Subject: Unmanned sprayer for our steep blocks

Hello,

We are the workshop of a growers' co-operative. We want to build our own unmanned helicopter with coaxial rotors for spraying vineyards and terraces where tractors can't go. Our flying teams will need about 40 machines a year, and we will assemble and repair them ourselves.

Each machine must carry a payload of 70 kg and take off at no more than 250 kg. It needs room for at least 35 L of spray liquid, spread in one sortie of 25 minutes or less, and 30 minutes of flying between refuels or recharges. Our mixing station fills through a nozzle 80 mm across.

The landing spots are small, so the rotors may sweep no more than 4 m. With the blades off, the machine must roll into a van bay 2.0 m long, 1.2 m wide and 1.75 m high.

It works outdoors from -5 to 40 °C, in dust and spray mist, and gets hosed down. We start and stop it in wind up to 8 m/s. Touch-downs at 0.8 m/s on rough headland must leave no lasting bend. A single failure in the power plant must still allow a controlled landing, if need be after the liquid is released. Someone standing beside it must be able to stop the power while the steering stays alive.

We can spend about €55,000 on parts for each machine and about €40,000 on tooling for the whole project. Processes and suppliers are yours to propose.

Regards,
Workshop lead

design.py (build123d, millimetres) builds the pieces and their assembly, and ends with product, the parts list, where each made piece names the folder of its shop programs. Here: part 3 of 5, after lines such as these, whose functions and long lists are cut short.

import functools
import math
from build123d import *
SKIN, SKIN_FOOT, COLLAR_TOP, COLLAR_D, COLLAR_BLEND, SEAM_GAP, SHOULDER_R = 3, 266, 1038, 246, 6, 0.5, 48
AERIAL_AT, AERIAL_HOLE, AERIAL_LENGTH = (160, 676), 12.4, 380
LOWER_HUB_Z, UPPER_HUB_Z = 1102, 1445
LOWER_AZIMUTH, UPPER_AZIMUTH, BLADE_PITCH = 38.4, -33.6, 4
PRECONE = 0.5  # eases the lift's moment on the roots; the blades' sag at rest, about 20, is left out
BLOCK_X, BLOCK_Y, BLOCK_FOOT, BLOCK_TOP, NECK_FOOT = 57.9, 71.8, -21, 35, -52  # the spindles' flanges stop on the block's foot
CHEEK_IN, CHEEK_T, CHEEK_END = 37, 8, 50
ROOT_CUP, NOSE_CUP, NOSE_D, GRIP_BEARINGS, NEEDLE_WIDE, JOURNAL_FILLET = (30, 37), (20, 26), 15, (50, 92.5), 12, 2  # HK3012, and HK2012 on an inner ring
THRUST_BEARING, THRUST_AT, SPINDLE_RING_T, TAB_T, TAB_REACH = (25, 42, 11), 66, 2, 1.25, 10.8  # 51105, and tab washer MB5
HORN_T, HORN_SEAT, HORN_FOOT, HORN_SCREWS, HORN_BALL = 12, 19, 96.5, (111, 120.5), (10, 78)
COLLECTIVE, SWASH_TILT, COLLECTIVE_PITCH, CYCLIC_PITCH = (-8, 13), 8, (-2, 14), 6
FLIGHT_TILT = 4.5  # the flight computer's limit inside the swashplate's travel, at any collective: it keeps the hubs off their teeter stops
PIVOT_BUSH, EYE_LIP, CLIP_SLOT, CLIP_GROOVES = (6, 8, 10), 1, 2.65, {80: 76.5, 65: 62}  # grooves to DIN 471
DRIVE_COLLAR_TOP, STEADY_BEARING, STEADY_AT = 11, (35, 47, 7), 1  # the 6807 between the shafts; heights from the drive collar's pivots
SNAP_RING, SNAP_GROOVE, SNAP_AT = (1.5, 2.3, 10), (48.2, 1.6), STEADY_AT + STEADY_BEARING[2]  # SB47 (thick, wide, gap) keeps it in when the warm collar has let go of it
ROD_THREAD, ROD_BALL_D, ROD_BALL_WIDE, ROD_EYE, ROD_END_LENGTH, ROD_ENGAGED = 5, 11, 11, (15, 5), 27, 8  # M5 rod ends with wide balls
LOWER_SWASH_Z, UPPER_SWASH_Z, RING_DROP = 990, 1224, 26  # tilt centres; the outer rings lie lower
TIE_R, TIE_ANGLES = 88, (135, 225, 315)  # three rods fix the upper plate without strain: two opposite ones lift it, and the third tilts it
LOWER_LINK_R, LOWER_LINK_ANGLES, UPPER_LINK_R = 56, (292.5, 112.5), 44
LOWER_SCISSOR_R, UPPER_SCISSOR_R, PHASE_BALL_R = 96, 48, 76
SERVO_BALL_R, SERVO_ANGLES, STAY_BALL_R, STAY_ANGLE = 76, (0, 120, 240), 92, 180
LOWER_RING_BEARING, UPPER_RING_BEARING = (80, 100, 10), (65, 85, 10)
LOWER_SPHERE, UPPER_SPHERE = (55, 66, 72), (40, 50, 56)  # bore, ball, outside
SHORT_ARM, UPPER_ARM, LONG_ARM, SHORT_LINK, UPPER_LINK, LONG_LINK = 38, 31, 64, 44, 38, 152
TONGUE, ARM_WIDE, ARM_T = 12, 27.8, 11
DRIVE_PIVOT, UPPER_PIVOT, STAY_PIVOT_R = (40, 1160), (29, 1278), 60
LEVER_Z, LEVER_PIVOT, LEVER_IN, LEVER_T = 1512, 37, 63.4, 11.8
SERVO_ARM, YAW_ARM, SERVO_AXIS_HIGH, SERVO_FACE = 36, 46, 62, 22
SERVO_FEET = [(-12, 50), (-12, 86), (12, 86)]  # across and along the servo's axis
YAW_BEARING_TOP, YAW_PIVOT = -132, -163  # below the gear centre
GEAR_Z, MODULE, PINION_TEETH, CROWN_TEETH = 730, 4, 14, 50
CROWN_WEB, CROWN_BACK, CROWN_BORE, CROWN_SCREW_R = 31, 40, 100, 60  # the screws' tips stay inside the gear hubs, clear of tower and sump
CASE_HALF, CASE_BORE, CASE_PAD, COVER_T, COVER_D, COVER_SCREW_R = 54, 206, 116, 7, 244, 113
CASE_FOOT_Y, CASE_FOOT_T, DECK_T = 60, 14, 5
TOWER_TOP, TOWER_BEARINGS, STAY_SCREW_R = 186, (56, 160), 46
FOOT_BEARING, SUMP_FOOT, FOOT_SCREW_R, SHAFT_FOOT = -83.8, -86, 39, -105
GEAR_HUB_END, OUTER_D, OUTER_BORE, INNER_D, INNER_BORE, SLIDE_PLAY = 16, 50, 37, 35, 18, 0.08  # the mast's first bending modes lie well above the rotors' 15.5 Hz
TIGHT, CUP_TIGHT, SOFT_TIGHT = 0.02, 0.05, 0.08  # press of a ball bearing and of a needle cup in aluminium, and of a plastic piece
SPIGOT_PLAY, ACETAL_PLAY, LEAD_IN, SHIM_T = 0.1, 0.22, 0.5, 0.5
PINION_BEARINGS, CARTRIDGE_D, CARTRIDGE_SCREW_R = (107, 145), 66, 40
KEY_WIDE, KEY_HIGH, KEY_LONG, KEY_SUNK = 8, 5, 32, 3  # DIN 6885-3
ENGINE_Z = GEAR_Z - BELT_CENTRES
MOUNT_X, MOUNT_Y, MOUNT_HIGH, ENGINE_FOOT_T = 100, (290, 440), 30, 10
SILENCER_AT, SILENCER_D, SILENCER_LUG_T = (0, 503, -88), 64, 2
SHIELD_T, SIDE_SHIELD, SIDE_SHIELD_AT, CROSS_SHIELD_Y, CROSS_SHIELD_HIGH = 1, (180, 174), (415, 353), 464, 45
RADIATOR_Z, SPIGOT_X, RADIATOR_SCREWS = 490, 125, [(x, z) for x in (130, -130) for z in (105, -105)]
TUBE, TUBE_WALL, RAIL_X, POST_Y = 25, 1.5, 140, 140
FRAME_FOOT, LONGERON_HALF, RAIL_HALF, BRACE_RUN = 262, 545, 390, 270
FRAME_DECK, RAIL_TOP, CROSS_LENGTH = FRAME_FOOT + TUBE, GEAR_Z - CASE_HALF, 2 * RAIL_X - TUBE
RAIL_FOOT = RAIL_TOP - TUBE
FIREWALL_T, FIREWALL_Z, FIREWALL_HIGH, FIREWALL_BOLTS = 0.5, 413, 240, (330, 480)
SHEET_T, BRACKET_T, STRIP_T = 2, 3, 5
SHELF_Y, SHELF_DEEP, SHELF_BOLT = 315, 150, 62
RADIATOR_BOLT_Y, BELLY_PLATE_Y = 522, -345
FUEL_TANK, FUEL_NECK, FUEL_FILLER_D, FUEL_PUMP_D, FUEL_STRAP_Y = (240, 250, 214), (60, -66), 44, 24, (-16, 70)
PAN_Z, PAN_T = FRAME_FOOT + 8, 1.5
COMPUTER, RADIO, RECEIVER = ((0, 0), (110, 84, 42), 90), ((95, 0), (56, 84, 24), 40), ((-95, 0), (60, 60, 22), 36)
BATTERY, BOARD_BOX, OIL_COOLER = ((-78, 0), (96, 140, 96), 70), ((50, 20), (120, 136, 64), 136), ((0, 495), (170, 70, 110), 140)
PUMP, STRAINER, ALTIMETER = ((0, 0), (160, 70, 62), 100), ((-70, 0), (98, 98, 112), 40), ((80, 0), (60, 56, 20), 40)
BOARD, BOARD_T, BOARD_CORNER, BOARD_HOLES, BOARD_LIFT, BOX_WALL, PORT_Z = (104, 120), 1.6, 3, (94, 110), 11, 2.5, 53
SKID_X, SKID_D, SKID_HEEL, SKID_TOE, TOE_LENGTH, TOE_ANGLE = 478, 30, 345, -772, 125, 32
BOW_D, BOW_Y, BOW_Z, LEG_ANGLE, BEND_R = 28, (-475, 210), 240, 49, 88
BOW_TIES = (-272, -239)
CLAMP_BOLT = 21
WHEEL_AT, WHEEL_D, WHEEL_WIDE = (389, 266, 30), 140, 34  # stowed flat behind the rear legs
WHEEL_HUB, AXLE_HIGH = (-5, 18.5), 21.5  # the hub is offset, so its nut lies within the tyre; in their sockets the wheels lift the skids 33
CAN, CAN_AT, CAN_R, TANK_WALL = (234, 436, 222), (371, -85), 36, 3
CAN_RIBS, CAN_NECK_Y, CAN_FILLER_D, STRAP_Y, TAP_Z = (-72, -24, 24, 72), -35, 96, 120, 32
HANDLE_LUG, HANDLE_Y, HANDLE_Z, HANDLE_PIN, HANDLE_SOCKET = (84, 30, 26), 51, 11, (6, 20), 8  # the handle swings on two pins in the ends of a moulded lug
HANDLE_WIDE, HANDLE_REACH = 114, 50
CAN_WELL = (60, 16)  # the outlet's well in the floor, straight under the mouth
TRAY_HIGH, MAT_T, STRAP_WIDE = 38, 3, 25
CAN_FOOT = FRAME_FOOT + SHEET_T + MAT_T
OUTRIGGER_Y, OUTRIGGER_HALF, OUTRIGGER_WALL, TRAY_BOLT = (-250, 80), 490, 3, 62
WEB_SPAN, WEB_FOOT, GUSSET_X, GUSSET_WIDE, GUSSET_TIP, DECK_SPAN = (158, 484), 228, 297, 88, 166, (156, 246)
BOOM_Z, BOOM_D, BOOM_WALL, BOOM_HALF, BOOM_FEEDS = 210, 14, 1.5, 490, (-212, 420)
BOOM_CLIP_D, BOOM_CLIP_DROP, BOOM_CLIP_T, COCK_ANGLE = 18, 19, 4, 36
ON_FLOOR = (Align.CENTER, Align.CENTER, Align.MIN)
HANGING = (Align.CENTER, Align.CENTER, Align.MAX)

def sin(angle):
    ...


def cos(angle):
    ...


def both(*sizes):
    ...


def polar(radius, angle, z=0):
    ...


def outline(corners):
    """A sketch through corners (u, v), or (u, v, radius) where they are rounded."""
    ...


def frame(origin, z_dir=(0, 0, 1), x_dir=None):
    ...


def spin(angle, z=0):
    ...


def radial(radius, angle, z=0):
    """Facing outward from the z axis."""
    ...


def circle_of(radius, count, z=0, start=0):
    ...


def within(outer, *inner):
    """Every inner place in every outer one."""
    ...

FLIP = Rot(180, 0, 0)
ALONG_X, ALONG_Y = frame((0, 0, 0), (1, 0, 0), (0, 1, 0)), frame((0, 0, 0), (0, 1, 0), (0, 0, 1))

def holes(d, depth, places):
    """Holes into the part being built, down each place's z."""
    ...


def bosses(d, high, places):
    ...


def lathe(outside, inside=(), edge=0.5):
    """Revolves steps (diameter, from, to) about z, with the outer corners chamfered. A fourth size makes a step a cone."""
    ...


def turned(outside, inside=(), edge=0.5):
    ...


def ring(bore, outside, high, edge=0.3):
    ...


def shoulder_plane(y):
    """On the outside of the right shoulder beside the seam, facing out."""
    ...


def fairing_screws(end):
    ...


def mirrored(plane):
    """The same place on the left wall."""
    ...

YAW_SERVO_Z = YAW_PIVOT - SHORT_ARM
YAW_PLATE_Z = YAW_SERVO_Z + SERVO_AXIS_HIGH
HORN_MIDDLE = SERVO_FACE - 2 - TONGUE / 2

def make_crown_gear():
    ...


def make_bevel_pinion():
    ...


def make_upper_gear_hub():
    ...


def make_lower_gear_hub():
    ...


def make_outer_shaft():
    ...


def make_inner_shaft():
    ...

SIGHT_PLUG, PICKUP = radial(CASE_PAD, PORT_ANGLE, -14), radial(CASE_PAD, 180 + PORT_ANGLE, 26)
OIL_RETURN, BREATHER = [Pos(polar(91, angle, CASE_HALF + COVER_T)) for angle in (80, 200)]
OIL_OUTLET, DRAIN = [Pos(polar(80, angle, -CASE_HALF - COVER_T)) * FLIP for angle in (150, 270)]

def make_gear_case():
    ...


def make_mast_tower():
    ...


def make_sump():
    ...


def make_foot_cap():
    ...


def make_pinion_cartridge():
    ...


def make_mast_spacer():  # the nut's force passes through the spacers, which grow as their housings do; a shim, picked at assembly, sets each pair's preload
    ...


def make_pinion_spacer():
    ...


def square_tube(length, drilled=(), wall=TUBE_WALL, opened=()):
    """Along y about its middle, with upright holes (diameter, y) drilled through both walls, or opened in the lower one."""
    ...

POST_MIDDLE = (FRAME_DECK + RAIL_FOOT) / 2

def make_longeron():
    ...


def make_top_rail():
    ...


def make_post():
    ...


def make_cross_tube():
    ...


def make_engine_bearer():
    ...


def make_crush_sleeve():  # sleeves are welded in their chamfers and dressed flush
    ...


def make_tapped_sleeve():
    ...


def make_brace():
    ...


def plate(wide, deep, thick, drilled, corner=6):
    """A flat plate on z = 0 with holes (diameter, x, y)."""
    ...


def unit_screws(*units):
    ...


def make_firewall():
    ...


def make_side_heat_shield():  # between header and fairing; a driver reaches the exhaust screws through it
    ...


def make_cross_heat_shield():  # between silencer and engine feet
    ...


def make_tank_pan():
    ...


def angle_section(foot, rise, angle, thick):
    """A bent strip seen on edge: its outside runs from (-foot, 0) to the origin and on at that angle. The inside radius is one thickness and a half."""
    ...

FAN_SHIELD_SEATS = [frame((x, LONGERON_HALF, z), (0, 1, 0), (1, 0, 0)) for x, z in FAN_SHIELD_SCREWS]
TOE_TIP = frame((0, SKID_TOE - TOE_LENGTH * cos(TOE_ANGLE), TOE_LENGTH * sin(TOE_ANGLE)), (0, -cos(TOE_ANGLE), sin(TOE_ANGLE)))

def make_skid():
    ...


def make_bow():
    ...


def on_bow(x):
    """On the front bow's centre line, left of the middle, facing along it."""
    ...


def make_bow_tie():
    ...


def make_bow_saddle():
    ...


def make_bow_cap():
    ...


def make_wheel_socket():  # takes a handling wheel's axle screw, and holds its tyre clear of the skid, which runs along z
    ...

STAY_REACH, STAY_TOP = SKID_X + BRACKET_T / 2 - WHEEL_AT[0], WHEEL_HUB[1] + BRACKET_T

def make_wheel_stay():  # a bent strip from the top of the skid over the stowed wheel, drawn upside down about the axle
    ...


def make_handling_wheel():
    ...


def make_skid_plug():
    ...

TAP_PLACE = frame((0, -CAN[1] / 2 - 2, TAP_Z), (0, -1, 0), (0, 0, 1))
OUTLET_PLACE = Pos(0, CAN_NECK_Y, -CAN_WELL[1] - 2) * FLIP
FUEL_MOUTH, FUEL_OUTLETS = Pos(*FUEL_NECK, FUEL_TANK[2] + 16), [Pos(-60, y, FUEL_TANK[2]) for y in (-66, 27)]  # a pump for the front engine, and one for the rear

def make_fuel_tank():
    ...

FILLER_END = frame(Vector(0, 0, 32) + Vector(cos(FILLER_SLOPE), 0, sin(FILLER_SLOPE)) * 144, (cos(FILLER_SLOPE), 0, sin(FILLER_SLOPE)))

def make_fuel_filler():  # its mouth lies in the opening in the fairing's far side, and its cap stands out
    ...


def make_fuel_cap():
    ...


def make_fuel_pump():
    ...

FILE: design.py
def make_can_handle():
    """About its pivot, folded flat behind the cap; its grip lies on the can."""
    inside = HANDLE_LUG[0] / 2 + 1
    with BuildPart() as handle:
        extrude(Plane.YZ * outline([(-6.5, -6.5, 6), (HANDLE_REACH - 20, -6.5, 10), (HANDLE_REACH - 12, -HANDLE_Z, 3), (HANDLE_REACH, -HANDLE_Z, 4), (HANDLE_REACH, 11, 4), (-6.5, 6.5, 6)]), HANDLE_WIDE / 2, both=True)
        plan = [(HANDLE_WIDE / 2, -10, 0), (HANDLE_WIDE / 2, HANDLE_REACH + 1, 18), (-HANDLE_WIDE / 2, HANDLE_REACH + 1, 18), (-HANDLE_WIDE / 2, -10, 0), (-inside, -10, 0), (-inside, HANDLE_REACH - 11, 8), (inside, HANDLE_REACH - 11, 8), (inside, -10, 0)]
        extrude(outline(plan), 20, both=True, mode=Mode.INTERSECT)
        holes(HANDLE_PIN[0] - SOFT_TIGHT, HANDLE_WIDE, [radial(HANDLE_WIDE / 2, 0)])
    return handle.part


def make_can_tap():
    with BuildPart() as tap:
        lathe([(16, -18, 0), (30, 0, 8), (22, 8, 40), (14, 40, 54)], [(10, -18, 54)])
        bosses(12, 12, [radial(8, 0, 24)])
    return tap.part


def make_suction_elbow():
    with BuildPart() as elbow:
        lathe([(16, -18, 0), (30, 0, 8), (18, 8, 32)], [(10, -18, 28), (0, 28, 32)])
        bosses(13, 24, [radial(0, 0, 22)])
        holes(9, 24, [radial(24, 0, 22)])
    return elbow.part


def make_drain_elbow():
    """Pushed onto the far tap's tail, and pointing down."""
    with BuildPart() as elbow:
        lathe([(28, 42, 70)], [(14 - SOFT_TIGHT, 42, 54), (10, 54, 64), (0, 64, 70)], 3)
        add(radial(0, 180, 58) * turned([(20, 9, 18), (28, 18, 36), (16, 36, 46)], edge=2))
        holes(8, 44, [radial(46, 180, 59)])
    return elbow.part


def make_tap_lever():
    with BuildPart() as lever:
        bosses(16, 8, [radial(20, 0, 24)])
        with Locations((34, 0, 24)):
            Box(14, 6, 30)
    return lever.part


def strap(wide, high, radius, below, proud=0, over=()):
    """Webbing round a tank that stands on z = 0, and under what carries it. proud: how far its tray stands out; over: its way through a buckle."""
    x = wide / 2
    right = [(x + proud, -below, 0.5 + proud)] + ([(x + proud, TRAY_HIGH, 20), (x, high - radius - 12, 20)] if proud else []) + [(x, high, radius)]
    inside = outline(right + [(u, high + v) for u, v in over] + [(-u, v, r) for u, v, r in right[::-1]])
    with BuildPart() as band:
        with BuildSketch(Plane.XZ):
            add(inside)
            offset(amount=1.2)
            add(inside, mode=Mode.SUBTRACT)
        extrude(amount=STRAP_WIDE / 2, both=True)
    return band.part


RATCHET_X, RATCHET_BASE = -36, 2
THROUGH_RATCHET = [(60, 0), (RATCHET_X + 38, RATCHET_BASE), (RATCHET_X - 38, RATCHET_BASE), (-80, 0)]


def make_ratchet():
    with BuildPart() as ratchet:
        extrude(Plane.XZ * outline([(-38, 0), (38, 0), (38, 8, 3), (4, 20, 8), (-38, 10, 3)]), STRAP_WIDE / 2 + 3, both=True)
        with Locations((0, 0, RATCHET_BASE)):
            Box(80, STRAP_WIDE + 2, 30, align=ON_FLOOR, mode=Mode.SUBTRACT)
        bosses(12, STRAP_WIDE + 10, [frame((2, -STRAP_WIDE / 2 - 5, 10), (0, 1, 0))])
    return ratchet.part


TRAY = (CAN[0] + 2 * SHEET_T + 2, CAN[1] + 2 * SHEET_T + 2)
TRAY_BOLTS = [(x, y - CAN_AT[1]) for y in OUTRIGGER_Y for x in both(TRAY_BOLT)]


def make_can_tray():
    bend = 2.5 * SHEET_T
    with BuildPart() as tray:
        Box(TRAY[0] - 2 * bend - 4, TRAY[1] - 2 * bend - 4, SHEET_T, align=ON_FLOOR)
        for k in range(4):
            reach, long = TRAY[k % 2] / 2, TRAY[1 - k % 2] / 2 - bend - 2
            extrude(spin(90 * k) * (Plane.XZ * Pos(reach, 0) * angle_section(20, TRAY_HIGH, 90, SHEET_T)), long, both=True)
        with BuildSketch(Plane.XZ):  # notch for the tap
            with Locations((0, SHEET_T + MAT_T + TAP_Z + 10)):
                SlotCenterToCenter(20, 44, rotation=90)
        extrude(amount=TRAY[1], mode=Mode.SUBTRACT)
        holes(CAN_WELL[0] + 30, SHEET_T, [(0, CAN_NECK_Y, SHEET_T)])
        holes(5.5, SHEET_T, [(x, y, SHEET_T) for x, y in TRAY_BOLTS])
    return tray.part


def make_can_mat():
    return plate(CAN[0] - 60, CAN[1] - 60, MAT_T, [(14, x, y) for x, y in TRAY_BOLTS] + [(100, 0, y) for y in (CAN_NECK_Y, 95)], 12)


def make_outrigger():
    return square_tube(2 * OUTRIGGER_HALF, [(6.6, y) for y in both(RAIL_X)] + [(5.5, y) for y in both(CAN_AT[0] - TRAY_BOLT, CAN_AT[0] + TRAY_BOLT)] + [(5.5, x) for x, _ in unit_screws(PUMP)], OUTRIGGER_WALL,
                       [(11, y) for y in both(RAIL_X)])  # these screws' heads bear on the upper wall


def make_spray_boom():
    with BuildPart() as boom:
        lathe([(BOOM_D, -BOOM_HALF, BOOM_HALF)], [(BOOM_D - 2 * BOOM_WALL, -BOOM_HALF, BOOM_HALF)], 0)
        holes(6, 5, [radial(BOOM_D / 2 + 1, 270, x) for x in BOOM_FEEDS])
    return boom.part


def make_carrier_web():
    """Deepens an outrigger; the boom hangs on the gussets of the front pair."""
    (inner, outer), half = WEB_SPAN, GUSSET_WIDE / 2
    with BuildPart() as web:
        with BuildSketch():
            add(outline([(inner, FRAME_FOOT - 1, 2), (outer, FRAME_FOOT - 1, 2), (outer, WEB_FOOT, 4), (GUSSET_X + half, WEB_FOOT, 6), (GUSSET_X, GUSSET_TIP, 12), (GUSSET_X - half, WEB_FOOT, 6), (inner, WEB_FOOT, 4)]))
            with Locations((GUSSET_X, BOOM_Z - BOOM_CLIP_DROP)):
                Circle(2.75, mode=Mode.SUBTRACT)
        extrude(amount=SHEET_T / 2, both=True)
    return web.part


def make_carrier_deck():  # ties the outriggers together between the tray and the body
    return plate(DECK_SPAN[1] - DECK_SPAN[0], OUTRIGGER_Y[1] - OUTRIGGER_Y[0] + TUBE, PAN_T, [], 3)


def make_boom_clip():
    """About the boom, which runs along x; its tail hangs down, with its back toward +y."""
    back = BOOM_CLIP_D / 2
    with BuildPart() as clip:
        with BuildSketch(Plane.YZ):
            Circle(back)
            add(outline([(back, 0), (back, -BOOM_CLIP_DROP - 11), (back - BOOM_CLIP_T, -BOOM_CLIP_DROP - 11, 2), (back - BOOM_CLIP_T, 0)]))
            Circle(BOOM_D / 2, mode=Mode.SUBTRACT)
        extrude(amount=11, both=True)
        holes(5.5, BOOM_CLIP_T, [frame((0, back, -BOOM_CLIP_DROP), (0, 1, 0))])
    return clip.part


def make_nozzle():
    """A boom-end body with its anti-drip valve above and the tip below; the boom enters along +x."""
    with BuildPart() as nozzle:
        lathe([(8, -26, -20), (22, -20, -10), (17, -10, 14), (22, 14, 26)], edge=1.5)
        bosses(22, 36, [frame((-22, 0, 0), (1, 0, 0))])
        holes(BOOM_D - SOFT_TIGHT, 14, [frame((-22, 0, 0), (-1, 0, 0))])
        holes(8, 24, [frame((-22, 0, 0), (-1, 0, 0))])
        holes(2, 26, [Pos(0, 0, -26) * FLIP])
    return nozzle.part


def make_flush_cap():
    """On the end of the nozzle body: a drop, and a spout that rises outward to a round cap."""
    knee = frame((10, 0, -16), (cos(COCK_ANGLE), 0, sin(COCK_ANGLE)))
    with BuildPart() as cock:
        extrude(Plane.XZ * outline([(0, 8), (6, 8, 4), (9, -8, 4), (18, -16, 3), (9, -27, 5), (0, -18, 5)]), 8, both=True)
        add(knee * turned([(19, 0, 22), (25, 22, 40)], edge=4))
    return cock.part


def make_boom_tee():
    with BuildPart() as tee:
        bosses(22, 28, [frame((-14, 0, 0), (1, 0, 0))])
        bosses(16, 40, [FLIP])
        bosses(12, 18, [frame((0, 0, -31), (1, 0, 0))])
        holes(BOOM_D, 28, [frame((14, 0, 0), (1, 0, 0))])
        holes(8, 36, [(0, 0, 0)])
        holes(7, 18, [frame((18, 0, -31), (1, 0, 0))])
    return tee.part


def make_strainer():
    _, (d, _, high), pitch = STRAINER
    with BuildPart() as strainer:
        lathe([(d, 0, 44), (d - 6, 44, high - 36), (d - 6, high - 36, high - 20, 60)], edge=2)
        holes(5, 11, within(circle_of(pitch / 2, 2), FLIP))
    return strainer.part


def make_strainer_outlet():
    high = STRAINER[1][2]
    with BuildPart() as strainer:
        lathe([(30, high - 20, high)], edge=2)
        bosses(14, 64, [frame((-32, 0, high - 10), (1, 0, 0))])
    return strainer.part


# ======== Electrics
def boxed_unit(unit, plugs=1):
    """A bought unit with two tapped holes beneath and keyed sockets toward -y."""
    _, (wide, deep, high), pitch = unit
    with BuildPart() as box:
        Box(wide, deep, high, align=ON_FLOOR)
        fillet(box.edges().filter_by(Axis.Z), 6)
        chamfer(box.edges().group_by(Axis.Z)[-1], 2)
        bosses(12, 8, [frame((16 * (k - (plugs - 1) / 2), -deep / 2, high / 2), (0, -1, 0)) for k in range(plugs)])
        holes(5, 11, within(circle_of(pitch / 2, 2), FLIP))
    return box.part

def make_oil_cooler():
    _, (_, deep, high), _ = OIL_COOLER
    with BuildPart() as cooler:
        add(boxed_unit(OIL_COOLER))
        fan = frame((0, deep / 2, high / 2), (0, 1, 0))
        holes(92, 16, [fan])
        bosses(36, 16, [fan * FLIP])
        bosses(36, 40, [frame((-40, -deep / 2, 50), (0, -1, 0))])  # pump
        bosses(10, 30, [Pos(-40, -deep / 2 - 20, 50) * FLIP, frame((40, 16 - deep / 2, 95), (0, -1, 0))])  # hose tails
    return cooler.part


def make_spray_pump():
    _, (long, wide, high), pitch = PUMP
    with BuildPart() as pump:
        Box(pitch + 20, wide, 12, align=ON_FLOOR)
        bosses(52, 110, [frame((long / 2, 0, high / 2 + 3), (-1, 0, 0))])
        with Locations((25 - long / 2, 0, 6)):
            Box(50, 58, high - 6, align=ON_FLOOR)
        holes(5, 11, within(circle_of(pitch / 2, 2), FLIP))
    return pump.part


BOARD_SCREWS = [(x, y) for x in both(BOARD_HOLES[0] / 2) for y in both(BOARD_HOLES[1] / 2)]
BOX_PORTS = [frame((x, side * BOARD_BOX[1][1] / 2, PORT_Z), (0, side, 0), (0, 0, 1)) for side, xs in ((-1, range(-45, 46, 18)), (1, (-33, 27))) for x in xs]


def make_power_board():
    return plate(*BOARD, BOARD_T, [(3.2, x, y) for x, y in BOARD_SCREWS], BOARD_CORNER)


def box_outline():
    _, (wide, deep, _), pitch = BOARD_BOX
    with BuildSketch() as sketch:
        RectangleRounded(wide, deep, 6)
        SlotCenterToCenter(pitch, 14)
    return sketch.sketch


def make_board_box():
    _, (wide, deep, high), pitch = BOARD_BOX
    with BuildPart() as box:
        extrude(box_outline(), high)
        with BuildSketch(Plane.XY.offset(BOX_WALL)):
            RectangleRounded(wide - 2 * BOX_WALL, deep - 2 * BOX_WALL, 3.5)
        extrude(amount=high, mode=Mode.SUBTRACT)
        bosses(7, BOARD_LIFT, BOARD_SCREWS)
        holes(2.3, 9, [(x, y, BOARD_LIFT) for x, y in BOARD_SCREWS])
        holes(5.5, high, circle_of(pitch / 2, 2, high))
        holes(12, BOX_WALL, BOX_PORTS)
        with Locations(*BOX_PORTS):  # open to the rim: finished leads are laid in with their grommets
            Box(high - PORT_Z, 12, BOX_WALL, align=(Align.MIN, Align.CENTER, Align.MAX), mode=Mode.SUBTRACT)
    return box.part


def make_box_lid():
    _, (wide, deep, high), pitch = BOARD_BOX
    ports = within([Pos(0, 0, -high)], *BOX_PORTS)
    with BuildPart() as lid:
        extrude(box_outline(), BOX_WALL)
        with BuildSketch():
            RectangleRounded(wide - 2 * BOX_WALL - 0.6, deep - 2 * BOX_WALL - 0.6, 3.2)
            RectangleRounded(wide - 4 * BOX_WALL, deep - 4 * BOX_WALL, 2, mode=Mode.SUBTRACT)
        extrude(amount=-3)
        with Locations(*within(ports, Pos(3, 0))):  # tongues close the ports over the grommets
            Box(high - PORT_Z - 3, 11.4, BOX_WALL, align=(Align.MIN, Align.CENTER, Align.MAX))
        holes(12, BOX_WALL, ports)
        holes(5.5, BOX_WALL, circle_of(pitch / 2, 2, BOX_WALL))
    return lid.part


def make_grommet():
    return turned([(15, -BOX_WALL - 1.5, -BOX_WALL), (12, -BOX_WALL, 0), (15, 0, 1.5)], [(9, -BOX_WALL - 1.5, 1.5)], 0)


def make_aerial():
    """On the outside of the wall, z outward; the whip is folded back along x."""
    with BuildPart() as aerial:
        lathe([(12, -12, 0), (18, 0, 5), (10, 5, 14)])
        bosses(11, 44, [frame((0, -22, 14), (0, 1, 0))])
        bosses(6, AERIAL_LENGTH, [frame((0, 0, 14), (cos(12), sin(12), 0.02))])
    return aerial.part


def make_stop_button():
    return turned([(16, -28, 0), (22, 0, 8), (30, 8, 18)], edge=1.5)


# ======== Standard parts
HEX_FLATS = {4: 7, 5: 8, 6: 10, 8: 13, 10: 16, 12: 18, 16: 24}
CAP_HEADS = {4: 7, 5: 8.5, 6: 10, 8: 13, 10: 16}
SHOULDER_SCREWS = {6: (5, 9.5, 10, 4.5), 10: (8, 13, 16, 7)}  # thread and its length, head and its height
LOCK_NUTS = {5: (4.7, 6.2), 6: (5.2, 7), 8: (6.8, 9.2), 10: (8.4, 11.4)}


def hexagon(flats, z, high, mode=Mode.ADD):
    with BuildSketch(Plane.XY.offset(z)) as sketch:
        RegularPolygon(flats / 2, 6, major_radius=False)
    extrude(sketch.sketch, high, mode=mode)


@functools.cache
def make_screw(standard, d, length):
    with BuildPart() as screw:
        if standard == "ISO4762":
            lathe([(d, -length, 0), (CAP_HEADS[d], 0, d)], edge=0.4)
            hexagon(round(0.78 * d), d, -0.55 * d, Mode.SUBTRACT)
        elif standard == "ISO7380":
            lathe([(d, -length, 0), (1.75 * d, 0, 0.15 * d), (1.75 * d, 0.15 * d, 0.55 * d, 0.85 * d)], edge=0)
            hexagon(0.62 * d, 0.55 * d, -0.35 * d, Mode.SUBTRACT)
        else:
            lathe([(d, -length, 0)], edge=0)
            hexagon(HEX_FLATS[d], 0, 0.65 * d)
    return screw.part


@functools.cache
def make_nut(standard, d):
    with BuildPart() as nut:
        hexagon(HEX_FLATS[d], 0, {5: 2.7}.get(d, d / 2) if standard == "ISO4035" else LOCK_NUTS[d][0])
        if standard == "ISO7040":
            Cylinder(0.46 * HEX_FLATS[d], LOCK_NUTS[d][1], align=ON_FLOOR)
        Hole(d / 2)
    return nut.part


def make_bulkhead_nut():
    with BuildPart() as nut:
        hexagon(24, 0, 12)
        Hole(8)
    return nut.part


def make_shaft_nut(d, outside, high):  # DIN 981
    with BuildPart() as nut:
        lathe([(outside, 0, high)], [(d, 0, high)])
        with PolarLocations(outside / 2, 4, 45):
            Box(5, 6, 3 * high, mode=Mode.SUBTRACT)
    return nut.part


def make_shoulder_screw(d, length):  # ISO 7379
    thread_d, threaded, head, high = SHOULDER_SCREWS[d]
    with BuildPart() as screw:
        lathe([(thread_d, -length - threaded, -length), (d - 0.04, -length, 0), (head, 0, high)], edge=0.3)
        hexagon(d / 2, high, -0.55 * high, Mode.SUBTRACT)
    return screw.part


def make_port_fitting(inside, outside):
    """An M12 plug, breather, hose tail or pickup."""
    with BuildPart() as fitting:
        lathe([(12, -inside, 0), (11, 0, outside)])
        hexagon(14, 0, 5)
    return fitting.part


def make_key():
    with BuildPart() as key:
        with BuildSketch():
            SlotOverall(KEY_LONG, KEY_WIDE)
        extrude(amount=KEY_HIGH)
    return key.part


def make_tab_washer():  # DIN 5406; the outer tabs that stay unbent are left out
    with BuildPart() as washer:
        lathe([(32, 0, TAB_T)], [(THRUST_BEARING[0] + 0.1, 0, TAB_T)], 0)
        with Locations((TAB_REACH + 1.5, 0)):
            Box(3, 4.9, TAB_T, align=ON_FLOOR)
        with BuildSketch(Plane.XZ.rotated((0, 0, 45))):
            add(outline([(15, 0), (18, 0), (18, 6), (18 - TAB_T, 6), (18 - TAB_T, TAB_T), (15, TAB_T)]))
        extrude(amount=2.5, both=True)
    return washer.part


def make_circlip(d):  # DIN 471
    groove = CLIP_GROOVES[d]
    with BuildPart() as clip:
        with BuildSketch():
            with Locations((-2, 0)):
                Circle(groove / 2 + 5)
            with Locations(*[(groove / 2 + 3.5, y) for y in both(7.5)]):  # lugs
                Circle(4)
                Circle(1.5, mode=Mode.SUBTRACT)
            Circle(groove / 2, mode=Mode.SUBTRACT)
            with Locations((d / 2, 0)):
                Rectangle(20, 9, mode=Mode.SUBTRACT)
        extrude(amount=2.5)
    return clip.part


def make_snap_ring():  # SB47, sprung into its groove
    thick, wide, gap = SNAP_RING
    radius = SNAP_GROOVE[0] / 2
    with BuildPart() as clip:
        with BuildSketch():
            Circle(radius)
            Circle(radius - wide, mode=Mode.SUBTRACT)
            with Locations((radius, 0)):
                Rectangle(radius, gap, mode=Mode.SUBTRACT)
        extrude(amount=thick)
    return clip.part


@functools.cache
def bearing_rings(d, outside, wide):
    """The inner ring, and the outer ring with its balls and shields."""
    parting, lip = d + 0.32 * (outside - d), d + 0.68 * (outside - d)
    return ring(d, parting, wide, 0), turned([(outside, 0, wide)], [(lip, 0, 0.4), (parting + 0.08, 0.4, wide - 0.4), (lip, wide - 0.4, wide)], 0)


def needle_cup(d, outside):
    """With its needles."""
    return ring(d + 0.06, outside, NEEDLE_WIDE, 0.5)


def make_ball(bore, d, wide):
    with BuildPart() as ball:
        Sphere(d / 2)
        Cylinder(bore / 2 + min(1.2, bore / 6), wide)
        Box(d, d, wide, mode=Mode.INTERSECT)
        Hole(bore / 2)
    return ball.part


def make_race(ball, outside, wide):
    with BuildPart() as race:
        Cylinder(outside / 2, wide)
        Sphere(ball / 2 + 0.04, mode=Mode.SUBTRACT)
    return race.part


@functools.cache
def make_rod_end():
    """The eye lies about z; the shank points along x."""
    with BuildPart() as end:
        Cylinder(ROD_EYE[0] / 2, ROD_EYE[1])
        add(ALONG_X * turned([(4.6, 6.4, 14, 8), (8, 14, ROD_END_LENGTH)]))
        holes(ROD_THREAD, ROD_ENGAGED + 2, [radial(ROD_END_LENGTH, 0)])
        Sphere(ROD_BALL_D / 2 + 0.04, mode=Mode.SUBTRACT)
    return end.part


def make_servo():
    """Its output turns about z at the face; the base lies toward +y."""
    with BuildPart() as servo:
        with Locations((0, SERVO_AXIS_HIGH - 42, 0)):
            Box(40, 84, 72, align=HANGING)
        fillet(servo.edges().filter_by(Axis.Z).group_by(Axis.Y)[0], 14)
        bosses(13, 10, [Pos(0, 16, -72) * FLIP])  # keyed socket
        holes(24.1, 20.1, [(0, 0, 0)])
        holes(5, 12, SERVO_SCREWS)
    return servo.part


SERVO_SCREWS = [frame((u, SERVO_AXIS_HIGH, SERVO_FACE - t), (0, 1, 0)) for u, t in SERVO_FEET]


def make_servo_output():
    with BuildPart() as output:
        lathe([(24, -20, 2), (5.96, 2, 8)], edge=0.3)
        holes(4, 11, circle_of(8.5, 3, 2))
    return output.part


# ======== Places
up = lambda z: Pos(0, 0, z)
GEAR = up(GEAR_Z)
ENDS = [spin(180), spin(0)]  # front, rear
SIDES = ENDS  # left, right
INPUTS = within(ENDS, GEAR * ALONG_Y)
ENGINES = within(ENDS, up(ENGINE_Z))
ENGINE_SHAFTS = within(ENGINES, ALONG_Y)
MOUNTS = within(ENDS, *[Pos(x, y, FRAME_DECK) for x in both(MOUNT_X) for y in MOUNT_Y])
RADIATORS = within(ENDS, frame((0, LONGERON_HALF, RADIATOR_Z), (0, 1, 0), (1, 0, 0)))
FAN_SHIELD_BOLTS = within(ENDS, *FAN_SHIELD_SEATS)
COOLER = Pos(*OIL_COOLER[0], RAIL_FOOT)
OUTER, INNER = spin(LOWER_AZIMUTH, GEAR_Z), spin(UPPER_AZIMUTH, GEAR_Z)
CROWNS = [OUTER * spin(-60), INNER * spin(-60) * FLIP]
COVER_SCREWS = circle_of(COVER_SCREW_R, 6)

ROTORS = ("lower", "upper")
HUBS = [spin(LOWER_AZIMUTH, LOWER_HUB_Z), spin(UPPER_AZIMUTH, UPPER_HUB_Z)]
HUB_SIDES = within(HUBS, spin(0), spin(180))
BLADE_NAMES = [f"{rotor} blade {k}" for rotor in ROTORS for k in (1, 2)]
CONED = within(HUB_SIDES, Rot(0, -PRECONE, 0))
PITCHED = [side * Rot(BLADE_PITCH * (1 if k > 1 else -1), 0, 0) for k, side in enumerate(CONED)]
HORNS = [place if k > 1 else place * FLIP for k, place in enumerate(PITCHED)]  # the lower rotor's pieces are turned over
SPINDLES, GRIPS = within(CONED, ALONG_X), within(HORNS, ALONG_X)
CHEEKS = within(HUB_SIDES, frame((0, CHEEK_IN, 0), (0, 1, 0), (-1, 0, 0)))

LOWER_SWASH, UPPER_SWASH = spin(LOWER_AZIMUTH, LOWER_SWASH_Z), spin(UPPER_AZIMUTH, UPPER_SWASH_Z)
FIXED_RING, TIE_RING = up(LOWER_SWASH_Z - RING_DROP), spin(LOWER_AZIMUTH, UPPER_SWASH_Z - RING_DROP)
DRIVE_COLLAR, SCISSOR_COLLAR = spin(LOWER_AZIMUTH, DRIVE_PIVOT[1]), spin(UPPER_AZIMUTH, UPPER_PIVOT[1])
STAY_RING = up(GEAR_Z + TOWER_TOP + TONGUE / 2)
CROSS_HEAD = spin(UPPER_AZIMUTH, LEVER_Z)
LEVERS = [CROSS_HEAD * spin(a) * frame((0, LEVER_IN + 0.1, 0), (0, 1, 0), (1, 0, 0)) for a in (0, 180)]
DECK = up(GEAR_Z + CASE_HALF + COVER_T)
SERVOS = [DECK * spin(a) * frame((SERVO_BALL_R + SERVO_ARM, SERVO_FACE, DECK_T + SERVO_AXIS_HIGH), (0, -1, 0), (-1, 0, 0)) for a in SERVO_ANGLES]
SERVOS.append(GEAR * frame((YAW_ARM, SERVO_FACE - HORN_MIDDLE, YAW_SERVO_Z), (0, -1, 0), (1, 0, 0)))
SERVO_NAMES = ["swash servo 1", "swash servo 2", "swash servo 3", "yaw servo"]
SERVO_LIFTS = [lift + cyclic for lift, cyclic in zip(COLLECTIVE, both(SERVO_BALL_R * sin(FLIGHT_TILT)))]
SERVO_OUTPUTS = SERVOS[:3] + [SERVOS[3] * spin(180)]
SERVO_HORNS = within(SERVO_OUTPUTS, up(2))
YAW_HOUSING = up(GEAR_Z + YAW_BEARING_TOP)

# Rods: name, then the body and the ball at each end; a ball's z points to its screw's head
HORN_BALLS = within(HORNS, frame((*HORN_BALL, 0), (-1, 0, 0)))
SERVO_LINKS = [(f"servo rod {k + 1}", SERVO_NAMES[k], SERVO_HORNS[k] * Pos(SERVO_ARM, 0, TONGUE + ROD_BALL_WIDE / 2), "fixed ring", FIXED_RING * radial(SERVO_BALL_R, a)) for k, a in enumerate(SERVO_ANGLES)]
TIE_LINKS = [(f"tie rod {k + 1}", "lower swash star", LOWER_SWASH * radial(TIE_R, a), "tie ring", TIE_RING * radial(TIE_R, a)) for k, a in enumerate(TIE_ANGLES)]
LOWER_LINKS = [(f"lower pitch rod {k + 1}", "lower swash star", LOWER_SWASH * radial(LOWER_LINK_R, a), BLADE_NAMES[k], HORN_BALLS[k]) for k, a in enumerate(LOWER_LINK_ANGLES)]
UPPER_LINKS = [(f"upper pitch link {k + 1}", f"mixing lever {k + 1}", LEVERS[k] * Pos(HORN_BALL[0], 0, LEVER_T + ROD_BALL_WIDE / 2), BLADE_NAMES[2 + k], HORN_BALLS[2 + k]) for k in (0, 1)]
PUSH_LINKS = [(f"push rod {k + 1}", "upper swash star", UPPER_SWASH * radial(UPPER_LINK_R, a), f"mixing lever {k + 1}", LEVERS[k] * FLIP * up(ROD_BALL_WIDE / 2)) for k, a in enumerate((90, 270))]
LINKS = SERVO_LINKS + TIE_LINKS + LOWER_LINKS + UPPER_LINKS + PUSH_LINKS


def eye_on(ball, other):
    way, axis = (other.position - ball.position).normalized(), ball.z_axis.direction
    return frame(ball.position, axis - way * axis.dot(way), way)


def rod_places(links):
    return [frame((a.position + b.position) / 2, b.position - a.position) for _, _, a, _, b in links]


ROD_BALLS = [ball for _, _, a, _, b in LINKS for ball in (a, b)]
ROD_ENDS = [eye for _, _, a, _, b in LINKS for eye in (eye_on(a, b), eye_on(b, a))]
JAM_NUTS = within(ROD_ENDS, radial(ROD_END_LENGTH, 0))
LEFT_HANDED = [2 * LINKS.index(link) + 1 for link in LOWER_LINKS + PUSH_LINKS]
right_handed = lambda ends: [end for n, end in enumerate(ends) if n not in LEFT_HANDED]
left_handed = lambda ends: [ends[n] for n in LEFT_HANDED]


def scissor(name, base, ring, angle, pivot, ball, arm, link):
    """Name, the two bodies, and the places of arm, link and ball. pivot and ball are (radius, z); the elbow points outward."""
    a, b = polar(pivot[0], angle, pivot[1]), polar(ball[0], angle, ball[1])
    across, span = polar(1, angle + 90), (b - a).length
    along = (arm**2 + span**2 - link**2) / (2 * span)
    elbow = a + (b - a) * (along / span) + across.cross(b - a) * math.copysign(math.sqrt(arm**2 - along**2) / span, b.Z - a.Z)
    return name, base, ring, frame(a, across, elbow - a), frame(elbow, (b - elbow).cross(across) * (a.Z - b.Z), b - elbow), radial(ball[0], angle, ball[1])


SCISSORS = [
    scissor("stay scissor", "frame", "fixed ring", STAY_ANGLE, (STAY_PIVOT_R, STAY_RING.position.Z), (STAY_BALL_R, LOWER_SWASH_Z - RING_DROP), SHORT_ARM, SHORT_LINK),
    scissor("tie ring scissor", "lower rotor", "tie ring", LOWER_AZIMUTH + 180, DRIVE_PIVOT, (PHASE_BALL_R, UPPER_SWASH_Z - RING_DROP), SHORT_ARM, UPPER_LINK),
    *[scissor(f"upper scissor {k + 1}", "upper rotor", "upper swash star", UPPER_AZIMUTH + a, UPPER_PIVOT, (UPPER_SCISSOR_R, UPPER_SWASH_Z), UPPER_ARM, SHORT_LINK) for k, a in enumerate((0, 180))],
    *[scissor(f"lower scissor {k + 1}", "lower rotor", "lower swash star", LOWER_AZIMUTH + a, DRIVE_PIVOT, (LOWER_SCISSOR_R, LOWER_SWASH_Z), LONG_ARM, LONG_LINK) for k, a in enumerate((270, 90))],
]
YAW_LINK = GEAR * up(YAW_SERVO_Z) * frame((0, 0, 0), (0, -1, 0), (0, 0, 1))
SHORT_ARMS, UPPER_ARMS, LONG_ARMS = [s[3] for s in SCISSORS[:2]] + [YAW_LINK], [s[3] for s in SCISSORS[2:4]], [s[3] for s in SCISSORS[4:]]
SCISSOR_BALLS = [s[5] for s in SCISSORS]
SCISSOR_RACES = [link * Pos((ball.position - link.position).length, 0) for *_, link, ball in SCISSORS]
SCISSOR_PINS = [arm * Pos(x, 0, ARM_WIDE / 2) for k, arm in enumerate([s[3] for s in SCISSORS] + [YAW_LINK]) for x in (0, (SHORT_ARM, UPPER_ARM, LONG_ARM, SHORT_ARM)[k // 2])]
PIVOTS = within(SCISSOR_PINS, up(-ARM_WIDE / 2))

ACROSS = spin(-90)
LOW_Z = FRAME_FOOT + TUBE / 2
FIREWALLS = within(ENDS, frame((0, POST_Y + TUBE / 2, FIREWALL_Z), (0, 1, 0), (-1, 0, 0)))
FIREWALL_SEATS = within(FIREWALLS, *[Pos(x, z - FIREWALL_Z) for x in both(RAIL_X) for z in FIREWALL_BOLTS])
SHELVES = within(ENDS, Pos(0, SHELF_Y, RAIL_TOP))
SHELF_SEATS = within(SHELVES, *[Pos(x, y) for x in both(RAIL_X) for y in both(SHELF_BOLT)])
BELLY_PLATE = Pos(0, BELLY_PLATE_Y, FRAME_FOOT) * FLIP
UNIT_SCREWS = [base * Pos(x, y) * FLIP for base, units in ((SHELVES[0], (COMPUTER, RADIO, RECEIVER)), (SHELVES[1], (BATTERY,)), (BELLY_PLATE, (STRAINER, ALTIMETER)), (up(RAIL_FOOT - SHEET_T), (OIL_COOLER,))) for x, y in unit_screws(*units)]
on = lambda base, unit: [base * Pos(*unit[0], SHEET_T)]
BOX = on(SHELVES[1], BOARD_BOX)
on_rails = lambda ys, z: [Pos(x, y, z) for y in ys for x in both(RAIL_X)]
BRACKET_SCREWS = [  # radiator brackets, with the silencers' lugs under two of their screws; belly plate; shelves; radiator stays; chin plate
    *[Pos(x, y, FRAME_DECK + BRACKET_T + SILENCER_LUG_T * (x * y < 0)) for y in both(RADIATOR_BOLT_Y) for x in both(RAIL_X)], *within(on_rails([BELLY_PLATE_Y], FRAME_FOOT - SHEET_T), FLIP), *within(SHELF_SEATS, up(SHEET_T)),
    *within(on_rails(both(SHELF_Y + SHELF_BOLT), RAIL_FOOT - SHEET_T) + on_rails([-RADIATOR_BOLT_Y], FRAME_FOOT - BRACKET_T), FLIP),
]
CLAMP_YS = [bow + y for bow in BOW_Y for y in both(CLAMP_BOLT)]
SKIDS = [Pos(x, 0, SKID_D / 2) for x in both(SKID_X)]
WHEELS = [Pos(0, *WHEEL_AT[1:]) * side * Pos(WHEEL_AT[0], 0) for side in SIDES]
CANS = [Pos(x, CAN_AT[1], CAN_FOOT) for x in both(CAN_AT[0])]
CAN_PORTS = within(CANS, TAP_PLACE, OUTLET_PLACE)
CAN_STRAPS = [can * Pos(0, y) * spin(angle) for can, angle in zip(CANS, (0, 180)) for y in both(STRAP_Y)]  # the ratchets lie outboard
TRAY_SEATS = [can * Pos(x, y, -MAT_T) for x, y in TRAY_BOLTS for can in CANS]
FUEL = up(PAN_Z + PAN_T)
WEB_Y = [y + out for y, out in zip(OUTRIGGER_Y, both((TUBE + SHEET_T) / 2))]
BOOM_Y = WEB_Y[0] - (SHEET_T + BOOM_CLIP_D) / 2
BOOM = Pos(0, BOOM_Y, BOOM_Z)
CLIP_SEATS = [frame((x, WEB_Y[0] + SHEET_T / 2, BOOM_Z - BOOM_CLIP_DROP), (0, 1, 0)) for x in both(GUSSET_X)]
HANDLES = within(CANS, Pos(0, HANDLE_Y, CAN[2] + HANDLE_Z))
PUMP_SEAT = Pos(0, OUTRIGGER_Y[1], FRAME_FOOT - TUBE) * FLIP
left_wall = lambda plane: mirrored(plane).location
FAIRING_SCREWS = [place for end in (-1, 1) for plane in fairing_screws(end) for place in (plane.location, left_wall(plane))]
SHOULDER_TABS = within([shoulder_plane(0).location, left_wall(shoulder_plane(0))], up(-SKIN))

# ======== Parts list
PIECES, PLACES = {}, {}
AL7075, AL6061, AL5052 = "aluminium 7075-T6", "aluminium 6061-T6", "aluminium 5052-H32"
S355, CRMO, CASE_STEEL, STAINLESS = "structural steel S355", "alloy steel 42CrMo4", "case-hardening steel 16MnCr5", "stainless steel 304"
BRIGHT, CHAMPAGNE, BLACK, BLUE = "aluminium", "#d9cdb4 aluminium", "#1d1e21 aluminium", "#24407c paint"
CREAM, RED, GREY, PALE = "#ece8dc plastic", "#cc4450 paint", "#77797d paint", "#d8dade paint"


def listed(name, shape, places, entry):
    PIECES[name], PLACES[name] = entry, list(places)
    return [place * shape for place in places]


def made(name, shape, places, material, finish, **more):
    return listed(name, shape, places, {"folder": name.lower().replace(" ", "_"), "material": material, "finish": finish, **more})


def bought(name, shape, places, what, finish="steel", **more):
    return listed(name, shape, places, {"bought": what, "finish": finish, **more})


def screws(name, standard, d, length, places):
    return bought(name, make_screw(standard, d, length), places, f"{standard} M{d}x{length}", "zinc steel")


def nuts(name, standard, d, places, fine=""):
    return bought(name, make_nut(standard, d), places, f"{standard} M{d}{fine}", "zinc steel")


BEARINGS = {  # as sold, sizes, places
    "Mast bearing": ("angular contact ball bearing 7010-2RS, greased, 50 x 80 x 16", (50, 80, 16), [GEAR * up(z) for z in TOWER_BEARINGS]),
    "Foot bearing": ("double-row angular contact ball bearing 3206, 30 x 62 x 23.8", (30, 62, 23.8), [GEAR * up(FOOT_BEARING)]),
    "Steady bearing": ("ball bearing 6807-2RS, 35 x 47 x 7", STEADY_BEARING, [DRIVE_COLLAR * up(STEADY_AT)]),
    "Pinion bearing": ("angular contact ball bearing 7205, 25 x 52 x 15", (25, 52, 15), within(INPUTS, *map(up, PINION_BEARINGS))),
    "Lower swash bearing": ("sealed four-point thin section bearing 80 x 100 x 10", LOWER_RING_BEARING, [FIXED_RING * up(-5)]),
    "Upper swash bearing": ("sealed four-point thin section bearing 65 x 85 x 10", UPPER_RING_BEARING, [TIE_RING * up(-5)]),
    "Yaw bearing": ("double-row angular contact ball bearing 30/8-2RS, 8 x 22 x 11", (8, 22, 11), [YAW_HOUSING * up(-11)]),
}


def bearing(name):
    what, sizes, places = BEARINGS[name[:-6]]
    return bought(name, bearing_rings(*sizes)[name.endswith("outer")], places, what, material="bearing steel")


def thread(d, pitch, start, end, male=False, place=Location()):
    return {"male": male, "d": d, "pitch": pitch, "from": (place * up(start)).position, "to": (place * up(end)).position}


def tapped(d, depth, places):
    return [thread(d, {4: 0.7, 5: 0.8, 6: 1, 8: 1.25, 10: 1.5}[d], 0, -depth, place=place) for place in places]


def unit_threads(unit):
    return tapped(5, 11, within(circle_of(unit[2] / 2, 2), FLIP))


ENGINE = "water-cooled Wankel petrol engine 294 cc, 25 kW at 6000 rpm, 40 N m, with 28 V 500 W starter-generator, control unit, throttle servo, coolant pump and speed encoder"
SERVO = "sealed brushless servo actuator 28 V, 30 N m, 150 deg/s, with output encoder and two RS485 ports"
FUEL_FILLER = "fuel filler elbow 38 with sealing grommet and vented bayonet cap"
ROD_END, LINK_EYE = "female rod end M5 with wide ball, bore 5, tilts 22 deg, 4.8 kN", "spherical plain bearing 6 x 18 with wide ball, PTFE lined"
LEFT_ROD_END, ROD_END_THREAD = ROD_END.replace("M5", "M5 left-hand"), tapped(ROD_THREAD, ROD_ENGAGED + 2, [radial(ROD_END_LENGTH, 0)])[0]
THRUST = "thrust ball bearing 51105, 25 x 42 x 11, 39 kN static"
LOWER_BALL, UPPER_BALL = [f"spherical plain bearing {bore} x {outside}, aluminium, PTFE lined, tilts 12 deg" for bore, _, outside in (LOWER_SPHERE, UPPER_SPHERE)]
RUBBER, LIGHT_ALLOY, PLASTIC = dict(finish="black rubber", material="rubber FKM"), dict(material="aluminium"), dict(material="PP")
WEBBING = dict(finish="#e8955a fabric", material="polyester webbing", flexible=True)


if __name__ == "__main__":
    assembly = Compound(children=[
        *made("Longeron", make_longeron(), [Pos(x, 0, LOW_Z) for x in both(RAIL_X)], S355, GREY),  # Longeron
        *made("Top rail", make_top_rail(), [Pos(x, 0, RAIL_TOP - TUBE / 2) for x in both(RAIL_X)], S355, GREY),  # Top rail
        *made("Crush sleeve", make_crush_sleeve(), on_rails(both(CASE_FOOT_Y), RAIL_FOOT) + within(MOUNTS, up(-TUBE)), S355, GREY),  # Crush sleeve
        *made("Tapped sleeve", make_tapped_sleeve(), on_rails([*OUTRIGGER_Y, *both(RADIATOR_BOLT_Y), BELLY_PLATE_Y], FRAME_FOOT) + within(SHELF_SEATS + FIREWALL_SEATS, up(-TUBE)), S355, GREY),  # Tapped sleeve
        *made("Post", make_post(), [Location((x, y, POST_MIDDLE), (90, 0, 0)) for x in both(RAIL_X) for y in both(POST_Y)], S355, GREY),  # Post
        *made("Cross tube", make_cross_tube(), [Pos(0, y, z) * ACROSS for z in (LOW_Z, RAIL_TOP - TUBE / 2) for y in both(POST_Y)], S355, GREY),  # Cross tube
        *made("Engine bearer", make_engine_bearer(), [Pos(0, y, LOW_Z) * ACROSS for y in both(*MOUNT_Y)], S355, GREY),  # Engine bearer
        *made("Brace", make_brace(), [Location((x, end * (POST_Y + TUBE / 2 + BRACE_RUN / 2), FRAME_DECK + BRACE_RUN / 2), (-45 * end, 0, 0)) for x in both(RAIL_X) for end in (-1, 1)], S355, GREY),  # Brace
        *made("Tank pan", make_tank_pan(), [up(PAN_Z)], S355, GREY),  # Tank pan
        *made("Side heat shield", make_side_heat_shield(), within(ENDS, frame((RAIL_X + TUBE / 2, *SIDE_SHIELD_AT), (1, 0, 0), (0, 1, 0))), STAINLESS, "stainless steel"),  # Side heat shield
        *made("Cross heat shield", make_cross_heat_shield(), within(ENDS, frame((0, CROSS_SHIELD_Y, FRAME_DECK + CROSS_SHIELD_HIGH / 2), (0, 1, 0), (1, 0, 0))), STAINLESS, "stainless steel"),  # Cross heat shield
        *made("Firewall", make_firewall(), FIREWALLS, STAINLESS, "stainless steel"),  # Firewall
        *screws("Firewall screw, thread lock", "ISO4762", 6, 12, within(FIREWALL_SEATS, up(FIREWALL_T))),  # Firewall screw, thread lock
        *made("Bow", make_bow(), [Pos(0, y) for y in BOW_Y], CRMO, RED),  # Bow
        *bought("Bow tie", make_bow_tie(), [on_bow(x) for x in BOW_TIES], "cable tie 3.6 wide", "white plastic", material="PA6", flexible=True),  # Bow tie
        *made("Skid", make_skid(), SKIDS, S355, RED),  # Skid
        *bought("Skid plug", make_skid_plug(), within(SKIDS, TOE_TIP, Pos(0, SKID_HEEL) * ALONG_Y), "domed tube plug 30 x 2", "#cc4450 plastic", material="LDPE"),  # Skid plug
        *made("Wheel socket", make_wheel_socket(), within(SKIDS, Rot(90, 0, 0)), S355, "black paint"),  # Wheel socket
        *made("Wheel stay", make_wheel_stay(), within(WHEELS, up(STAY_TOP) * FLIP), S355, "black paint"),  # Wheel stay
        *bought("Handling wheel", make_handling_wheel(), WHEELS, "rubber-tyred wheel 140 x 34 with an offset hub on a bearing tube, bore 8, stowed", "black plastic", material="PA6", grams=330),  # Handling wheel
        *screws("Axle screw", "ISO7380", 8, 40, within(WHEELS, up(STAY_TOP))),  # Axle screw
        *nuts("Axle nut", "ISO7040", 8, within(WHEELS, up(WHEEL_HUB[0]) * FLIP)),  # Axle nut
        *made("Bow saddle", make_bow_saddle(), within(on_rails(BOW_Y, BOW_Z), ALONG_X), S355, GREY),  # Bow saddle
        *made("Bow cap", make_bow_cap(), within(on_rails(BOW_Y, BOW_Z), ALONG_X * spin(180)), AL6061, BLACK),  # Bow cap
        *screws("Clamp screw, thread lock", "ISO4762", 6, 40, within(on_rails(CLAMP_YS, 2 * BOW_Z - FRAME_FOOT), FLIP)),  # Clamp screw, thread lock
        *made("Fuel tank", make_fuel_tank(), [FUEL], "HDPE", "#e4e2da plastic"),  # Fuel tank
        *bought("Fuel filler", make_fuel_filler(), [FUEL * FUEL_MOUTH], FUEL_FILLER, "black plastic", material="PA6"),  # Fuel filler

        *bought("Fuel cap", make_fuel_cap(), [FUEL * FUEL_MOUTH * FILLER_END], FUEL_FILLER, "black plastic", material="PA6"),  # Fuel cap
        *bought("Fuel pump", make_fuel_pump(), within([FUEL], *FUEL_OUTLETS), "in-tank fuel pump 28 V 30 W with filter, level sender and sealing grommet", "black plastic", material="acetal", grams=300),  # Fuel pump
        *bought("Fuel strap", strap(FUEL_TANK[0], FUEL_TANK[2], 20, PAN_T), [FUEL * Pos(0, y) for y in FUEL_STRAP_Y], "lashing strap 25", **WEBBING),  # Fuel strap
        *made("Gear case", make_gear_case(), [GEAR], AL6061, BRIGHT),  # Gear case
        *made("Mast tower", make_mast_tower(), [GEAR], AL6061, BRIGHT),  # Mast tower
        *made("Sump", make_sump(), [GEAR], AL6061, BRIGHT),  # Sump
        *made("Foot cap", make_foot_cap(), [GEAR], AL6061, BRIGHT),  # Foot cap
        *made("Outer shaft", make_outer_shaft(), [OUTER], CRMO, "blackened steel"),  # Outer shaft
        *made("Inner shaft", make_inner_shaft(), [INNER], CRMO, "nickel"),  # Inner shaft
        *made("Upper gear hub", make_upper_gear_hub(), [OUTER], AL7075, BRIGHT),  # Upper gear hub
        *made("Lower gear hub", make_lower_gear_hub(), [INNER * FLIP], AL7075, BRIGHT),  # Lower gear hub
        *made("Crown gear", make_crown_gear(), CROWNS, CASE_STEEL, "steel"),  # Crown gear
        *screws("Crown screw, thread lock", "ISO4762", 8, 20, within(CROWNS, *within(circle_of(CROWN_SCREW_R, 6, CROWN_WEB), FLIP))),  # Crown screw, thread lock
        *bought("Outer shaft nut", make_shaft_nut(45, 65, 10), [OUTER * up(GEAR_HUB_END) * FLIP, HUBS[0] * up(BLOCK_TOP)], "self-locking shaft nut M45 x 1.5", "blackened steel", material="steel", threads=[thread(45, 1.5, 0, 10)]),  # Outer shaft nut
        *bought("Inner shaft nut", make_shaft_nut(30, 45, 7), [INNER * up(FOOT_BEARING) * FLIP, HUBS[1] * up(BLOCK_TOP)], "self-locking shaft nut M30 x 1.5", "blackened steel", material="steel", threads=[thread(30, 1.5, 0, 7)]),  # Inner shaft nut
        *bearing("Mast bearing inner"),  # Mast bearing inner
        *bearing("Mast bearing outer"),  # Mast bearing outer
        *made("Mast spacer", make_mast_spacer(), [OUTER * up(TOWER_BEARINGS[0] + 16)], AL7075, BRIGHT),  # Mast spacer
        *bought("Mast shim", ring(50.1, 62, SHIM_T, 0), [OUTER * up(TOWER_BEARINGS[1] - SHIM_T)], "shim ring DIN988 50 x 62 x 0.5", material="steel"),  # Mast shim
        *bearing("Foot bearing inner"),  # Foot bearing inner
        *bearing("Foot bearing outer"),  # Foot bearing outer
        *bearing("Steady bearing inner"),  # Steady bearing inner
        *bearing("Steady bearing outer"),  # Steady bearing outer
        *bought("Snap ring", make_snap_ring(), [DRIVE_COLLAR * up(SNAP_AT)], "internal snap ring SB47, 47 x 1.5", material="spring steel", flexible=True),  # Snap ring
        *bought("Mast seal", ring(55, 80, 8), [GEAR * up(TOWER_TOP - 8)], "rotary shaft seal 55 x 80 x 8", **RUBBER),  # Mast seal
        *bought("Foot seal", ring(28, 40, 7), [GEAR * up(SHAFT_FOOT + 2)], "rotary shaft seal 28 x 40 x 7", **RUBBER),  # Foot seal
        *screws("Tower screw, thread lock", "ISO4762", 8, 30, within([DECK * up(DECK_T)], *COVER_SCREWS)),  # Tower screw, thread lock
        *screws("Sump screw, thread lock", "ISO4762", 8, 25, [GEAR * up(-CASE_HALF - COVER_T) * place * FLIP for place in COVER_SCREWS[3:]]),  # Sump screw, thread lock
        *screws("Pillar screw, thread lock", "ISO4762", 8, 100, [GEAR * up(YAW_PLATE_Z) * place * FLIP for place in COVER_SCREWS[:3]]),  # Pillar screw, thread lock
        *screws("Foot cap screw, thread lock", "ISO4762", 5, 16, within(circle_of(FOOT_SCREW_R, 4, GEAR_Z + SUMP_FOOT - 6, 45), FLIP)),  # Foot cap screw, thread lock
        *bought("Sight plug", make_port_fitting(10, 6), [GEAR * SIGHT_PLUG], "oil sight plug M12", BRIGHT, threads=[thread(12, 1.75, 0, -10, True)], **LIGHT_ALLOY),  # Sight plug
        *bought("Breather", make_port_fitting(8, 18), [GEAR * BREATHER], "breather and filler plug M12", BRIGHT, threads=[thread(12, 1.75, 0, -8, True)], **LIGHT_ALLOY),  # Breather
        *bought("Drain plug", make_port_fitting(8, 12), [GEAR * DRAIN], "magnetic drain plug M12 with oil temperature sensor", material="steel", threads=[thread(12, 1.75, 0, -8, True)]),  # Drain plug
        *bought("Oil union", make_port_fitting(8, 20), [GEAR * OIL_OUTLET, GEAR * OIL_RETURN], "screw-in hose tail M12", "zinc steel", material="steel", threads=[thread(12, 1.75, 0, -8, True)]),  # Oil union
        *bought("Oil cooler", make_oil_cooler(), [COOLER], "gearbox oil cooler, 0.8 kW, with gear pump and guarded fan 28 V 40 W", BLACK, grams=1100, threads=unit_threads(OIL_COOLER), **LIGHT_ALLOY),  # Oil cooler
        *bought("Rotor speed pickup", make_port_fitting(13.5, 20), [GEAR * PICKUP], "magnetic gear-tooth encoder M12", material="stainless steel", threads=[thread(12, 1.75, 0, -13.5, True)]),  # Rotor speed pickup
        *screws("Gearbox bolt", "ISO4762", 10, 65, on_rails(both(CASE_FOOT_Y), RAIL_TOP + CASE_FOOT_T)),  # Gearbox bolt
        *nuts("Gearbox nut", "ISO7040", 10, within(on_rails(both(CASE_FOOT_Y), RAIL_FOOT - 2 * STRIP_T), FLIP)),  # Gearbox nut
        *made("Pinion cartridge", make_pinion_cartridge(), INPUTS, AL6061, BRIGHT),  # Pinion cartridge
        *made("Bevel pinion", make_bevel_pinion(), INPUTS, CASE_STEEL, "steel"),  # Bevel pinion
        *bearing("Pinion bearing inner"),  # Pinion bearing inner
        *bearing("Pinion bearing outer"),  # Pinion bearing outer
        *made("Pinion spacer", make_pinion_spacer(), within(INPUTS, up(PINION_BEARINGS[0] + 15)), AL7075, BRIGHT),  # Pinion spacer
        *bought("Pinion shim", ring(25.1, 35, SHIM_T, 0), within(INPUTS, up(PINION_BEARINGS[1] - SHIM_T)), "shim ring DIN988 25 x 35 x 0.5", material="steel"),  # Pinion shim
